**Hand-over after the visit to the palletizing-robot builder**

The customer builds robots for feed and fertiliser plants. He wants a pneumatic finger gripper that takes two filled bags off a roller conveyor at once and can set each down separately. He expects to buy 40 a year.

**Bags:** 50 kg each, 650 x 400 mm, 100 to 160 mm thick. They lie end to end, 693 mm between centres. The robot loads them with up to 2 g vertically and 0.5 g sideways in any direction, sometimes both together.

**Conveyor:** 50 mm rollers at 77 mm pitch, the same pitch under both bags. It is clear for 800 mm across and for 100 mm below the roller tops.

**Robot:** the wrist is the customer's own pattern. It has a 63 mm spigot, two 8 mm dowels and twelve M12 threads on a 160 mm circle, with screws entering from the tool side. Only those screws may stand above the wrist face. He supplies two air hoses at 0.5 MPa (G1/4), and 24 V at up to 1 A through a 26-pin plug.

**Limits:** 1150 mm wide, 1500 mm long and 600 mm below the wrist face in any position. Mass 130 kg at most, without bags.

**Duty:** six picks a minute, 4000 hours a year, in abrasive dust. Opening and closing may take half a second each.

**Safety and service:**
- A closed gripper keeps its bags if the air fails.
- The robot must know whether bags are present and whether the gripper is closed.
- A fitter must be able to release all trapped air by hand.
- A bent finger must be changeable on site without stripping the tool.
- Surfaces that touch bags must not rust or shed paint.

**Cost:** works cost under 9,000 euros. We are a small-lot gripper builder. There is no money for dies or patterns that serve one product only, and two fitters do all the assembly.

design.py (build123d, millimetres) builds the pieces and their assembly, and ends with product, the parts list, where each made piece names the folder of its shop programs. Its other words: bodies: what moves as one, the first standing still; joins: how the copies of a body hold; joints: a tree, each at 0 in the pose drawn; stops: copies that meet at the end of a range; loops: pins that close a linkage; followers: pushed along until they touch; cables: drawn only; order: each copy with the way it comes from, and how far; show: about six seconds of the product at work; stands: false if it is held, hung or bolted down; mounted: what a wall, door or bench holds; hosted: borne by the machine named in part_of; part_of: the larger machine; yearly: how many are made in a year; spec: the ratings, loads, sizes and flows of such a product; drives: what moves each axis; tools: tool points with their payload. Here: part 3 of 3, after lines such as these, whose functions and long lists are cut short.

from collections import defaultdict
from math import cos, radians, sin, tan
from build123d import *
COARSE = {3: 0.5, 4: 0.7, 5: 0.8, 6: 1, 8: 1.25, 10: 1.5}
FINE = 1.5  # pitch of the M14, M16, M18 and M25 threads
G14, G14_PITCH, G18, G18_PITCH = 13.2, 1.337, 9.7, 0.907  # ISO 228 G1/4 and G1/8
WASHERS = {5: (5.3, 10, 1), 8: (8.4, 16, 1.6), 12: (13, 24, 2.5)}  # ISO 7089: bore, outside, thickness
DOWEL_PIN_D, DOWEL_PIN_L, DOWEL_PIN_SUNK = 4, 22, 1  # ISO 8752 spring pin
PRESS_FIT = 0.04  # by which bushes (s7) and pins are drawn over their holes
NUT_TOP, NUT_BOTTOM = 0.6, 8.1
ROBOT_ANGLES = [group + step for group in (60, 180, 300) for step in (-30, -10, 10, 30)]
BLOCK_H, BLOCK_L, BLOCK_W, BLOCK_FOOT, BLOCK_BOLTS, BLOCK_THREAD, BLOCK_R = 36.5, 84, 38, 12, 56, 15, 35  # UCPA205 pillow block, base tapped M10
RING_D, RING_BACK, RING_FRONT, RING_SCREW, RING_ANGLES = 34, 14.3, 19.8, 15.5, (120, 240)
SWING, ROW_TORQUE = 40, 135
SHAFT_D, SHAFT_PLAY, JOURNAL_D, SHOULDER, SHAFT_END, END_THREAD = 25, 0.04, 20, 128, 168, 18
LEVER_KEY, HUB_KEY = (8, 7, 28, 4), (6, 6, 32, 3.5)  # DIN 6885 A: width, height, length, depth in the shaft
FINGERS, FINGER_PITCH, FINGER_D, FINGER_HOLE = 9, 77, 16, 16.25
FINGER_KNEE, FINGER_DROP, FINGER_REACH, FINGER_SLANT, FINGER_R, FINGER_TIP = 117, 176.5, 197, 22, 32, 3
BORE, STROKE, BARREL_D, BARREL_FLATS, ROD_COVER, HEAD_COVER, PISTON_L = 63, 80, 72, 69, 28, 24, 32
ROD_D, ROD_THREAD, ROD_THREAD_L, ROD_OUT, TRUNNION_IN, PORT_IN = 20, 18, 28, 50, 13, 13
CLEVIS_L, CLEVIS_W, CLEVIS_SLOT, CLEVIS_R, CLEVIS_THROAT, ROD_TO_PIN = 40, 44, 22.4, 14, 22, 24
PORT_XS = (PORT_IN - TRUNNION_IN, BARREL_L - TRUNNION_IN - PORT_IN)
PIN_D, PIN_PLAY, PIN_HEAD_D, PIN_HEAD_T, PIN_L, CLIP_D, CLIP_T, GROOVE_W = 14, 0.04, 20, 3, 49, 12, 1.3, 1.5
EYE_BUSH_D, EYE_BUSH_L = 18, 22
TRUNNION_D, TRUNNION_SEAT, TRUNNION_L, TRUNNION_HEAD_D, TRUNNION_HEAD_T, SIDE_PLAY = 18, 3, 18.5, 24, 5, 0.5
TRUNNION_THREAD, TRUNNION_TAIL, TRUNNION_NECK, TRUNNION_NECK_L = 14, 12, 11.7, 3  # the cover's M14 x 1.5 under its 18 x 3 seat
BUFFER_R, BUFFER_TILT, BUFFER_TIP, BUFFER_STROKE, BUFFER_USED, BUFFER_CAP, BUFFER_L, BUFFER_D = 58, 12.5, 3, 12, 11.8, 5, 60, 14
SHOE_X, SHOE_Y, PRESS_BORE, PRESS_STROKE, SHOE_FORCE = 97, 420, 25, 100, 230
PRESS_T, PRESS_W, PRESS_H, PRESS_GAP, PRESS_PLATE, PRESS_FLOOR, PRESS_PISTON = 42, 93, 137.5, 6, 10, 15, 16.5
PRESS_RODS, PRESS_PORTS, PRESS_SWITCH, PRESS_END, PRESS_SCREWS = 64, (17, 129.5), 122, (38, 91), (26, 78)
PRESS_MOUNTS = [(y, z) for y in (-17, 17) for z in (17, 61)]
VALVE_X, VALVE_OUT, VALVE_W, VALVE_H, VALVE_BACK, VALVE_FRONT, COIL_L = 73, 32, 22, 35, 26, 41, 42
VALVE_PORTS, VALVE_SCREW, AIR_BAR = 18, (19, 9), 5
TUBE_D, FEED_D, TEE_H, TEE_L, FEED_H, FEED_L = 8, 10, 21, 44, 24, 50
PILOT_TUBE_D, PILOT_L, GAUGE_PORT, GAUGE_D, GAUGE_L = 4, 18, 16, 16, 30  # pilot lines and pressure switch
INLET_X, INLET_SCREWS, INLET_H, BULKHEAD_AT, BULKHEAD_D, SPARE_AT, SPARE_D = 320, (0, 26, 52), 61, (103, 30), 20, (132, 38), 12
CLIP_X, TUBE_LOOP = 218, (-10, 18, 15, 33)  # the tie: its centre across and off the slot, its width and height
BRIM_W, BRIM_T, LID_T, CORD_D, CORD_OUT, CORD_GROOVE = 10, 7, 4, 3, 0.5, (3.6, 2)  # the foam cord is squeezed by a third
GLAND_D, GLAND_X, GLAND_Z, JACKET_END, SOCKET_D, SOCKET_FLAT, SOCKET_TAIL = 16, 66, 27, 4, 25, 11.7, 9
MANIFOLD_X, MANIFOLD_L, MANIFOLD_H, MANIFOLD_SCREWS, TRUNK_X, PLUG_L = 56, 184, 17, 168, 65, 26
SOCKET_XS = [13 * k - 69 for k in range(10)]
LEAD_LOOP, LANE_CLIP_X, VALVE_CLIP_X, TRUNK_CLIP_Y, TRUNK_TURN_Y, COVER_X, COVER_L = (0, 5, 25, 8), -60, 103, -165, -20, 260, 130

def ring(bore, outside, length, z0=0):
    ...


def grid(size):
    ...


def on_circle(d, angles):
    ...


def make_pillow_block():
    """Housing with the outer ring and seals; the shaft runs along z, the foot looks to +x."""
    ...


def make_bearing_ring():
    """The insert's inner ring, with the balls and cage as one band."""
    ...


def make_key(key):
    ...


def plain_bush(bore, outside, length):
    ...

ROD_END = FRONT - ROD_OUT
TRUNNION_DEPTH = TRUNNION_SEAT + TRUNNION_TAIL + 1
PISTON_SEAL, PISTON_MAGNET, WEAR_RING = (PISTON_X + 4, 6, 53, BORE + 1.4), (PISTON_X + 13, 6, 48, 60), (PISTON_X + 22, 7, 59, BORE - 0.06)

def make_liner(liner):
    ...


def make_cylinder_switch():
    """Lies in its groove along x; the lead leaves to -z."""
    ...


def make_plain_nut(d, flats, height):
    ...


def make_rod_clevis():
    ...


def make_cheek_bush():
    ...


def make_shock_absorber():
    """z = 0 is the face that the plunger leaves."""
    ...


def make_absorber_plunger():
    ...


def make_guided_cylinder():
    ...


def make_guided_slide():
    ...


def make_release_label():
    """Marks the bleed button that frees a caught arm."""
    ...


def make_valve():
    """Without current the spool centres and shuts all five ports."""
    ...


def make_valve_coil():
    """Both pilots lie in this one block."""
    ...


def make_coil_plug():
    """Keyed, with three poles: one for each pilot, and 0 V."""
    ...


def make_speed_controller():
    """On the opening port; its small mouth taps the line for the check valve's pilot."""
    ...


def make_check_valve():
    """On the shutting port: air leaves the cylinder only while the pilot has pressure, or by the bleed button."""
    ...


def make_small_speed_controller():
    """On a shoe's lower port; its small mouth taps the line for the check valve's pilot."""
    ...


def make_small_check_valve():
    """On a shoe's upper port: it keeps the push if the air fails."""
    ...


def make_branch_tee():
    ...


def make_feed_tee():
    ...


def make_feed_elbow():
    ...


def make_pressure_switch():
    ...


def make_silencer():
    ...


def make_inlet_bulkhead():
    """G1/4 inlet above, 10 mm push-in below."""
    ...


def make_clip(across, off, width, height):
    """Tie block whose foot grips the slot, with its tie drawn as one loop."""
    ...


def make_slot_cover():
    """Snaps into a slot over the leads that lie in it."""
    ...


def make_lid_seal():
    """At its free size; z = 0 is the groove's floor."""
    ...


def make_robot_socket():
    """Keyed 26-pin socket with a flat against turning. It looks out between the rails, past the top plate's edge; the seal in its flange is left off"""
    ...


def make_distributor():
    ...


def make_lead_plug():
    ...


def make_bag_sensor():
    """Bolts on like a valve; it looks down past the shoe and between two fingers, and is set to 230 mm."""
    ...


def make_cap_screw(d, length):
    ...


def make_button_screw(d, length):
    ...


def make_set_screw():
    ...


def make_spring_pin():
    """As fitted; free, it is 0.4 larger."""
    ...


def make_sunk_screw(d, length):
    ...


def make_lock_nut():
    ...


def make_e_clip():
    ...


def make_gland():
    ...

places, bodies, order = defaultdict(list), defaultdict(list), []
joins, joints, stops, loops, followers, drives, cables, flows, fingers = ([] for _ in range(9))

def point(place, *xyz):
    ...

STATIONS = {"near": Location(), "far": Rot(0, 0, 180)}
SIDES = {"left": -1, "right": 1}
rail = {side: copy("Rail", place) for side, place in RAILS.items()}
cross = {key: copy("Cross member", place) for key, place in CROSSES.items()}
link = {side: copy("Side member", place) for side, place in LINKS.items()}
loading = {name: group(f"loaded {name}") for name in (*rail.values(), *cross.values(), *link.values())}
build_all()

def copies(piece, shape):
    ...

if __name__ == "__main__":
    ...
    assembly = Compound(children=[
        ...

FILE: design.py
        *copies("Piston seal", make_liner(PISTON_SEAL)),  # Piston seal
        *copies("Piston magnet", make_liner(PISTON_MAGNET)),  # Piston magnet
        *copies("Wear ring", make_liner(WEAR_RING)),  # Wear ring
        *copies("Swing switch", make_cylinder_switch()),  # Swing switch
        *copies("Rod nut", make_plain_nut(ROD_THREAD, 27, 9)),  # Rod nut
        *copies("Rod clevis", make_rod_clevis()),  # Rod clevis
        *copies("Eye bush", plain_bush(PIN_D, EYE_BUSH_D + PRESS_FIT, EYE_BUSH_L)),  # Eye bush
        *copies("Cheek bush", make_cheek_bush()),  # Cheek bush
        *copies("Pillow block", make_pillow_block()),  # Pillow block
        *copies("Bearing ring", make_bearing_ring()),  # Bearing ring
        *copies("Lever key", make_key(LEVER_KEY)),  # Lever key
        *copies("Hub key", make_key(HUB_KEY)),  # Hub key
        *copies("Shock absorber", make_shock_absorber()),  # Shock absorber
        *copies("Absorber plunger", make_absorber_plunger()),  # Absorber plunger
        *copies("Absorber nut", make_plain_nut(BUFFER_D, 17, 6)),  # Absorber nut
        *copies("Guided cylinder", make_guided_cylinder()),  # Guided cylinder
        *copies("Guided slide", make_guided_slide()),  # Guided slide
        *copies("Hold-down switch", make_cylinder_switch()),  # Hold-down switch
        *copies("Valve", make_valve()),  # Valve
        *copies("Valve coil", make_valve_coil()),  # Valve coil
        *copies("Coil plug", make_coil_plug()),  # Coil plug
        *copies("Speed controller", make_speed_controller()),  # Speed controller
        *copies("Check valve", make_check_valve()),  # Check valve
        *copies("Small speed controller", make_small_speed_controller()),  # Small speed controller
        *copies("Small check valve", make_small_check_valve()),  # Small check valve
        *copies("Release label", make_release_label()),  # Release label
        *copies("Branch tee", make_branch_tee()),  # Branch tee
        *copies("Feed tee", make_feed_tee()),  # Feed tee
        *copies("Feed elbow", make_feed_elbow()),  # Feed elbow
        *copies("Pressure switch", make_pressure_switch()),  # Pressure switch
        *copies("Silencer", make_silencer()),  # Silencer
        *copies("Inlet bulkhead", make_inlet_bulkhead()),  # Inlet bulkhead
        *copies("Bulkhead nut", make_plain_nut(BULKHEAD_D, 24, 5)),  # Bulkhead nut
        *copies("Tube clip", make_clip(*TUBE_LOOP)),  # Tube clip
        *copies("Lead clip", make_clip(*LEAD_LOOP)),  # Lead clip
        *copies("Slot cover", make_slot_cover()),  # Slot cover
        *copies("Distributor", make_distributor()),  # Distributor
        *copies("Lead plug", make_lead_plug()),  # Lead plug
        *copies("Bag sensor", make_bag_sensor()),  # Bag sensor
        *copies("Robot socket", make_robot_socket()),  # Robot socket
        *copies("Socket nut", make_plain_nut(SOCKET_D, 30, 4)),  # Socket nut
        *copies("Gland nut", make_plain_nut(GLAND_D, 20, 4)),  # Gland nut
        *copies("Lid seal", make_lid_seal()),  # Lid seal
        *copies("Sealing washer M5", ring(*WASHERS[5])),  # Sealing washer M5
        *copies("Washer M8", ring(*WASHERS[8])),  # Washer M8
        *copies("Washer M12", ring(*WASHERS[12])),  # Washer M12
        *copies("Cable gland", make_gland()),  # Cable gland
        *copies("Insert M3", ring(3, 4, 5, -5)),  # Insert M3
        *copies("E-clip", make_e_clip()),  # E-clip
        *copies("Spring pin", make_spring_pin()),  # Spring pin
        *copies("Lock nut M6", make_lock_nut()),  # Lock nut M6
        *copies("Set screw M6x5", make_set_screw()),  # Set screw M6x5
        *copies("Screw M6x12", make_cap_screw(6, 12)),  # Screw M6x12
        *copies("Screw M8x20", make_cap_screw(8, 20)),  # Screw M8x20
        *copies("Screw M5x16", make_cap_screw(5, 16)),  # Screw M5x16
        *copies("Screw M8x30", make_cap_screw(8, 30)),  # Screw M8x30
        *copies("Screw M6x30", make_cap_screw(6, 30)),  # Screw M6x30
        *copies("Screw M8x40", make_cap_screw(8, 40)),  # Screw M8x40
        *copies("Screw M8x25", make_cap_screw(8, 25)),  # Screw M8x25
        *copies("Screw M12x35", make_cap_screw(12, 35)),  # Screw M12x35
        *copies("Sunk screw M10x20", make_sunk_screw(10, 20)),  # Sunk screw M10x20
        *copies("Screw M6x16", make_cap_screw(6, 16)),  # Screw M6x16
        *copies("Screw M6x10", make_cap_screw(6, 10)),  # Screw M6x10
        *copies("Screw M4x25", make_cap_screw(4, 25)),  # Screw M4x25
        *copies("Screw M6x14", make_cap_screw(6, 14)),  # Screw M6x14
        *copies("Screw M4x30", make_cap_screw(4, 30)),  # Screw M4x30
        *copies("Screw M6x20", make_cap_screw(6, 20)),  # Screw M6x20
        *copies("Button screw M3x6", make_button_screw(3, 6)),  # Button screw M3x6
        *copies("Button screw M3x10", make_button_screw(3, 10)),  # Button screw M3x10
        *copies("Button screw M6x25", make_button_screw(6, 25)),  # Button screw M6x25
        *copies("Button screw M6x30", make_button_screw(6, 30)),  # Button screw M6x30
    ])


def made(folder, material, finish):
    return {"folder": folder, "material": material, "finish": finish}


def bought(name, material, finish, grams, *threads):
    return {"bought": name, "material": material, "finish": finish, "grams": grams, **({"threads": list(threads)} if threads else {})}


def thread(d, pitch, start, end, male=False):
    return {"male": male, "d": d, "pitch": pitch, "from": list(start), "to": list(end)}


ALUMINIUM, SHEET_ALUMINIUM = "aluminium 6061-T6", "aluminium 5052-H32"
STEEL, PIN_STEEL, STAINLESS = "steel C45", "alloy steel 42CrMo4", "stainless steel 304"
WHITE = "#f1ebe6 plastic"
SWING_UNIT = f"air cylinder CG1 type, bore {BORE}, stroke {STROKE}, G1/4, 1 MPa, air cushions, with two 24 V switches"
PRESS_UNIT = f"guided air cylinder MGPM type, bore {PRESS_BORE}, stroke {PRESS_STROKE}, G1/8, 1 MPa, with one 24 V switch"
VALVE_UNIT = "5/3 solenoid valve G1/4, closed centre, spring centred, two 24 V 1.5 W pilots at one end, with plug"
BUFFER_UNIT = "hydraulic shock absorber SC2 190-7 type, M14x1.5, stroke 12, 31 J, 136 to 1550 kg, built-in stop, spring return"
BLOCK_UNIT = "tapped-base pillow block ball bearing UCPA205"
PORT_14, PORT_18 = thread(G14, G14_PITCH, (0, 0, 0), (0, 0, -6), True), thread(G18, G18_PITCH, (0, 0, 0), (0, 0, -6), True)
PLUG_THREAD = thread(8, 1, (0, 0, 0), (0, 0, -6), True)
BAG_KG = 50
TOES = [(finger, point(place, -110, 0, FINGER_D / 2 - FINGER_DROP)) for finger, place in zip(fingers, places["Finger"])][FINGERS // 2::FINGERS]
FINGER_LOAD = round((2 * 9.81 * BAG_KG + 2 * SHOE_FORCE) / 14)
SIDE_LOAD = round(0.5 * 9.81 * BAG_KG)  # the robot swings it at 0.5 g
ROWS, SHOES = ([f"{end} {side} {what}" for end in STATIONS for side in SIDES] for what in ("row", "shoe"))

product = {
    "name": "Pneumatic two-bag palletizing gripper",
    "yearly": 40,
    "pieces": {
        "Rail": made("rail", "aluminium 6063-T6", "aluminium"),
        "Cross member": made("cross_member", "aluminium 6063-T6", "aluminium"),
        "Side member": made("side_member", "aluminium 6063-T6", "aluminium"),
        "Top plate": made("top_plate", ALUMINIUM, "aluminium"),
        "Carrier plate": made("carrier_plate", ALUMINIUM, "aluminium"),
        "Trunnion cheek": made("trunnion_cheek", ALUMINIUM, "aluminium"),
        "Trunnion pin": made("trunnion_pin", PIN_STEEL, "steel"),
        "Clevis pin": made("clevis_pin", PIN_STEEL, "steel"),
        "Shaft": made("shaft", STEEL, "steel"),
        "Crank lever": made("crank_lever", STEEL, "zinc steel"),
        "Arm hub": made("arm_hub", STEEL, "blackened steel"),
        "End washer": made("end_washer", STEEL, "blackened steel"),
        "Swing arm": made("swing_arm", ALUMINIUM, "#14284f paint"),
        "Striker": made("striker", STEEL, "blackened steel"),
        "Absorber holder": made("absorber_holder", ALUMINIUM, "aluminium"),
        "Mirrored holder": made("mirrored_holder", ALUMINIUM, "aluminium"),
        "Finger bar": made("finger_bar", ALUMINIUM, "aluminium"),
        "Finger": made("finger", STAINLESS, "stainless steel"),
        "Finger sleeve": made("finger_sleeve", STAINLESS, "stainless steel"),
        "Side plate": made("side_plate", STAINLESS, "stainless steel"),
        "Plate spacer": made("plate_spacer", ALUMINIUM, "aluminium"),
        "Cylinder hanger": made("cylinder_hanger", SHEET_ALUMINIUM, "aluminium"),
        "Shoe beam": made("shoe_beam", ALUMINIUM, "aluminium"),
        "Shoe plate": made("shoe_plate", STAINLESS, "stainless steel"),
        "Shoe rim": made("shoe_rim", STAINLESS, "stainless steel"),
        "Valve bracket": made("valve_bracket", ALUMINIUM, "aluminium"),
        "Inlet bracket": made("inlet_bracket", STAINLESS, "stainless steel"),
        "Junction box": made("junction_box", "PA12", "grey plastic"),
        "Box lid": made("box_lid", "PC", "clear"),
        "Interface board": made("interface_board", "FR4", "green plastic"),
        "Rail cap": bought("end cap for 60 x 60 profile", "PA6", "black plastic", 13),
        "Cross cap": bought("end cap for 30 x 60 profile", "PA6", "black plastic", 7),
        "Corner bracket": bought("angle bracket 58 x 58 x 28 for 30 series profile", "aluminium", "aluminium", 40),
        "Wide bracket": bought("angle bracket 58 x 58 x 58 for 30 series profile", "aluminium", "aluminium", 83),
        **{f"Slot nut M{d}": bought(f"T-slot nut M{d} with sprung ball, slot 8", "steel", "zinc steel", d + 3, thread(d, COARSE[d], (0, 0, -NUT_TOP), (0, 0, -NUT_BOTTOM))) for d in (6, 8)},
        "Swing cylinder": bought(SWING_UNIT, "aluminium", "#e6dedb paint", 830,
                                 *(thread(G14, G14_PITCH, (x, 0, BARREL_FLATS / 2), (x, 0, BARREL_FLATS / 2 - 10)) for x in PORT_XS),
                                 *(thread(TRUNNION_THREAD, FINE, (0, s * (BARREL_FLATS / 2 - TRUNNION_SEAT), 0), (0, s * (BARREL_FLATS / 2 - TRUNNION_DEPTH), 0)) for s in (-1, 1))),
        "Swing piston rod": bought(SWING_UNIT, "steel", "chrome", 620, thread(ROD_THREAD, FINE, (ROD_END + ROD_THREAD_L, 0, 0), (ROD_END, 0, 0), True)),
        "Rod seal": bought(SWING_UNIT, "rubber NBR", "green rubber", 2),
        "Rod bush": bought(SWING_UNIT, "sintered bronze", "bronze", 17),
        "Piston seal": bought(SWING_UNIT, "rubber NBR", "black rubber", 6),
        "Piston magnet": bought(SWING_UNIT, "ferrite", "dark grey plastic", 22),
        "Wear ring": bought(SWING_UNIT, "acetal (POM)", "white plastic", 4),
        "Swing switch": bought(SWING_UNIT, "PA6", "black plastic", 1),
        "Rod nut": bought("thin rod nut M18x1.5", "steel", "zinc steel", 26, thread(ROD_THREAD, FINE, (0, 0, 0), (0, 0, 9))),
        "Rod clevis": bought("rod clevis Y-G05, M18x1.5, pin 14", "steel", "#8f8f96 paint", 220, thread(ROD_THREAD, FINE, (CLEVIS_L, 0, 0), (CLEVIS_THROAT, 0, 0))),
        "Eye bush": bought("sintered bronze bush 14 x 18 x 22", "sintered bronze", "bronze", 15),
        "Cheek bush": bought("flanged sintered bronze bush 18 x 22 x 14", "sintered bronze", "bronze", 15),
        "Pillow block": bought(BLOCK_UNIT, "cast iron", "#1d3f78 paint", 700,
                               *(thread(10, COARSE[10], (BLOCK_H, s * BLOCK_BOLTS / 2, 0), (BLOCK_H - BLOCK_THREAD, s * BLOCK_BOLTS / 2, 0)) for s in (-1, 1))),
        "Bearing ring": bought(BLOCK_UNIT, "steel", "steel", 110,
                               *(thread(6, 1, (*a, RING_SCREW), (*b, RING_SCREW)) for a, b in zip(on_circle(RING_D, RING_ANGLES), on_circle(SHAFT_D, RING_ANGLES)))),
        "Lever key": bought("parallel key DIN 6885 A 8x7x28", "steel", "steel", 11),
        "Hub key": bought("parallel key DIN 6885 A 6x6x32", "steel", "steel", 8),
        "Shock absorber": bought(BUFFER_UNIT, "steel", "blackened steel", 52, thread(BUFFER_D, FINE, (0, 0, BUFFER_L), (0, 0, 0), True)),
        "Absorber plunger": bought(BUFFER_UNIT, "steel", "blackened steel", 7),
        "Absorber nut": bought("lock nut M14x1.5, 17 across flats", "steel", "blackened steel", 5, thread(BUFFER_D, FINE, (0, 0, 0), (0, 0, 6))),
        "Guided cylinder": bought(PRESS_UNIT, "aluminium", "aluminium", 1050,
                                  *(thread(G18, G18_PITCH, (-PRESS_T / 2, 0, z), (7 - PRESS_T / 2, 0, z)) for z in PRESS_PORTS),
                                  *(thread(6, 1, (PRESS_T / 2, y, z), (PRESS_T / 2 - 13, y, z)) for y, z in PRESS_MOUNTS)),
        "Guided slide": bought(PRESS_UNIT, "steel", "chrome", 760,
                               *(thread(6, 1, (x, y, -PRESS_GAP - PRESS_PLATE), (x, y, -PRESS_GAP)) for x, y in grid(PRESS_SCREWS))),
        "Hold-down switch": bought(PRESS_UNIT, "PA6", "black plastic", 1),
        "Valve": bought(VALVE_UNIT, "aluminium", "#e6dedb paint", 140,
                        *(thread(d, pitch, (k * VALVE_PORTS / 2, 0, s * VALVE_H / 2), (k * VALVE_PORTS / 2, 0, s * (VALVE_H / 2 - 9)))
                          for k, s, d, pitch in ((-1, 1, G14, G14_PITCH), (1, 1, G14, G14_PITCH), (0, -1, G14, G14_PITCH), (-2, -1, G18, G18_PITCH), (2, -1, G18, G18_PITCH)))),
        "Valve coil": bought(VALVE_UNIT, "PA6", "#1b2436 plastic", 65),
        "Coil plug": bought(VALVE_UNIT, "PA6", WHITE, 15),
        "Speed controller": bought("meter-out speed controller G1/4 with bleed button, double banjo for 8 and 4 mm tube", "brass", WHITE, 38, PORT_14),
        "Check valve": bought("pilot check valve G1/4 with meter-out throttle and bleed button, 8 mm push-in, 4 mm pilot", "brass", WHITE, 60, PORT_14),
        "Small speed controller": bought("meter-out speed controller G1/8 with bleed button, double banjo for 8 and 4 mm tube", "brass", WHITE, 24, PORT_18),
        "Small check valve": bought("pilot check valve G1/8 with meter-out throttle and bleed button, 8 mm push-in, 4 mm pilot", "brass", WHITE, 36, PORT_18),
        "Release label": bought("red film label 28 x 30, printed PRESS BUTTON TO FREE ARM", "PC", "#c8202a plastic", 0.5),
        "Branch tee": bought("push-in branch tee G1/4, 8 mm", "brass", WHITE, 22, PORT_14),
        "Feed tee": bought("push-in branch tee G1/4, 10 mm", "brass", WHITE, 30, PORT_14),
        "Feed elbow": bought("push-in banjo elbow G1/4, 10 mm, head tapped G1/8", "brass", WHITE, 34, PORT_14,
                             thread(G18, G18_PITCH, (0, 0, FEED_H + GAUGE_PORT), (0, 0, FEED_H + GAUGE_PORT - 7))),
        "Pressure switch": bought("pressure switch G1/8, 24 V 0.1 A, makes above 0.4 MPa", "brass", "nickel", 30, PORT_18),
        "Silencer": bought("sintered silencer G1/8", "sintered bronze", "brass", 8, PORT_18),
        "Inlet bulkhead": bought("bulkhead fitting G1/4 to 10 mm push-in", "brass", "brass", 60, thread(BULKHEAD_D, 1, (0, 0, 0), (0, 0, -20), True), thread(G14, G14_PITCH, (0, 0, 13), (0, 0, 2))),
        "Bulkhead nut": bought("bulkhead nut M20x1", "brass", "brass", 8, thread(BULKHEAD_D, 1, (0, 0, 0), (0, 0, 5))),
        "Tube clip": bought("slot 8 tube clip with cable tie", "PA6", WHITE, 2),
        "Lead clip": bought("slot 8 lead clip with small cable tie", "PA6", "black plastic", 1),
        "Slot cover": bought(f"slot 8 cover strip, cut to {COVER_L}", "PP", "grey plastic", 2),
        "Distributor": bought("M8 distribution box, 10 ports of 4 pins, 24 V 2 A", "PA6", "dark grey plastic", 150,
                              *(thread(d, pitch, (x, 0, MANIFOLD_H), (x, 0, MANIFOLD_H - depth)) for x, d, pitch, depth in (*((x, 8, 1, 8) for x in SOCKET_XS), (TRUNK_X, GLAND_D, FINE, 12)))),
        "Lead plug": bought("keyed M8 plug, 4 pins, 30 V 3 A", "PA6", "black plastic", 5, PLUG_THREAD),
        "Bag sensor": bought("photoelectric sensor 24 V 30 mA, PNP, 5 mm spot, background suppression settable to 300 mm", "ABS", "black plastic", 45),
        "Robot socket": bought("keyed panel socket IP67, 26 pins, 50 V 5 A, M25x1.5, with ribbon lead", "aluminium", "nickel", 35, thread(SOCKET_D, FINE, (0, 0, 0), (0, 0, SOCKET_TAIL), True)),
        "Socket nut": bought("lock nut M25x1.5", "brass", "nickel", 10, thread(SOCKET_D, FINE, (0, 0, 0), (0, 0, 4))),
        "Gland nut": bought("lock nut M16x1.5", "PA6", "grey plastic", 1, thread(GLAND_D, FINE, (0, 0, 0), (0, 0, 4))),
        "Lid seal": bought(f"closed-cell EPDM foam cord {CORD_D} mm, joined to a ring", "foam", "black rubber", 2),
        "Spring pin": bought(f"spring pin ISO 8752 {DOWEL_PIN_D}x{DOWEL_PIN_L}", "spring steel", "blackened steel", 1.4),
        "Cable gland": {"bought": "GLAND M16"},
        "Insert M3": {"bought": "INSERT M3x5"},
        "E-clip": {"bought": "DIN6799 12"},
        "Sealing washer M5": {"bought": "NYLON M5"},
        "Washer M8": {"bought": "ISO7089 M8", "finish": "stainless steel"},
        "Washer M12": {"bought": "ISO7089 M12"},
        "Sunk screw M10x20": {"bought": "ISO10642 M10x20"},
        "Lock nut M6": {"bought": "ISO7040 M6"},
        "Set screw M6x5": {"bought": "ISO4026 M6x5"},
        **{name: {"bought": f"ISO4762 {name.split()[-1]}", "finish": "stainless steel"} for name in places if name.startswith("Screw") and name != "Screw M12x35"},
        **{name: {"bought": f"ISO7380 {name.split()[-1]}", "finish": "stainless steel"} for name in places if name.startswith("Button screw")},
        "Screw M12x35": {"bought": "ISO4762 M12x35", "finish": "zinc steel", "hosted": True},
    },
    "bodies": dict(bodies),
    "joins": joins,
    "joints": joints,
    "stops": stops,
    "loops": loops,
    "followers": followers,
    "drives": drives,
    "tools": [{"on": finger, "at": toe, "payload_kg": BAG_KG / 2} for finger, toe in TOES],

    # Air: 0.5 MPa by a hose of the robot's to each station's inlet bulkhead; 10 mm feed to both valves and the pressure switch,
    #   8 mm from the right valve to the two swing cylinders and from the left one to the two hold-downs.
    #   A pilot check valve on each shutting port and each shoe's upper port keeps the bag in if the supply fails or a tube bursts; under 0.4 MPa the pressure switch halts the robot.
    #   Before service, set the bags down and vent the supply, which empties the feed; then press the bleed buttons on the cylinders' fittings.
    # Sensor supply, 24 V DC 0.2 A: the robot's tool supply, 26-pin socket, ribbon, J1, 0.5 A fuse, reverse diode, J2 (near) or J3 (far), trunk, distributor.
    # Eight valve pilots, 24 V 0.063 A each: a short-circuit-proof PNP output of the robot, J1, flyback diode and lamp, J2 or J3, trunk, distributor, red lead.
    # Eight swing switches, four hold-down switches, two pressure switches and two bag sensors, 24 V: grey lead, distributor, trunk, J2 or J3, J1, a robot input each.
    # All return by the trunks' 0 V cores and J1; 0.7 A with all on. Each lead holds its own return; the plugs on J1 to J3 are not drawn
    # The cell's stop button cuts the robot's outputs: all four spools centre, which cuts the cylinders off from supply and exhaust.
    #   No stroke starts, one under way halts, shut rows stay shut and lowered shoes keep pressing.
    "cables": cables,
    "order": order,
    "show": [
        {"move": {row: SWING for row in ROWS}, "seconds": 1},
        {"move": {row: 0 for row in ROWS}, "seconds": 1},
        {"move": {shoe: 80 for shoe in SHOES}, "seconds": 1},
        {"move": {row: SWING for row in ROWS[:2]}, "seconds": 0.8},
        {"move": {**{shoe: 0 for shoe in SHOES[:2]}, **{row: SWING for row in ROWS[2:]}}, "seconds": 0.8},
        {"move": {**{shoe: 0 for shoe in SHOES}, **{row: 0 for row in ROWS}}, "seconds": 1.2},
    ],
    "stands": False,
    "mounted": ["Top plate-1"],
    "part_of": "palletizing robot",
    "spec": {
        "grams": 105000, "volts": 24, "watts": 17, "flows": flows, "mates": [["Top plate-1", "PCD 160"]],
        "loads": [{"on": TOES[0][0], "newtons": FINGER_LOAD, "way": [0, 0, -1], "at": TOES[0][1]}, {"joint": ROWS[0], "newton_metres": ROW_TORQUE},
                  {"on": "Finger bar-1", "newtons": SIDE_LOAD, "way": [-1, 0, 0]}],
    },
}
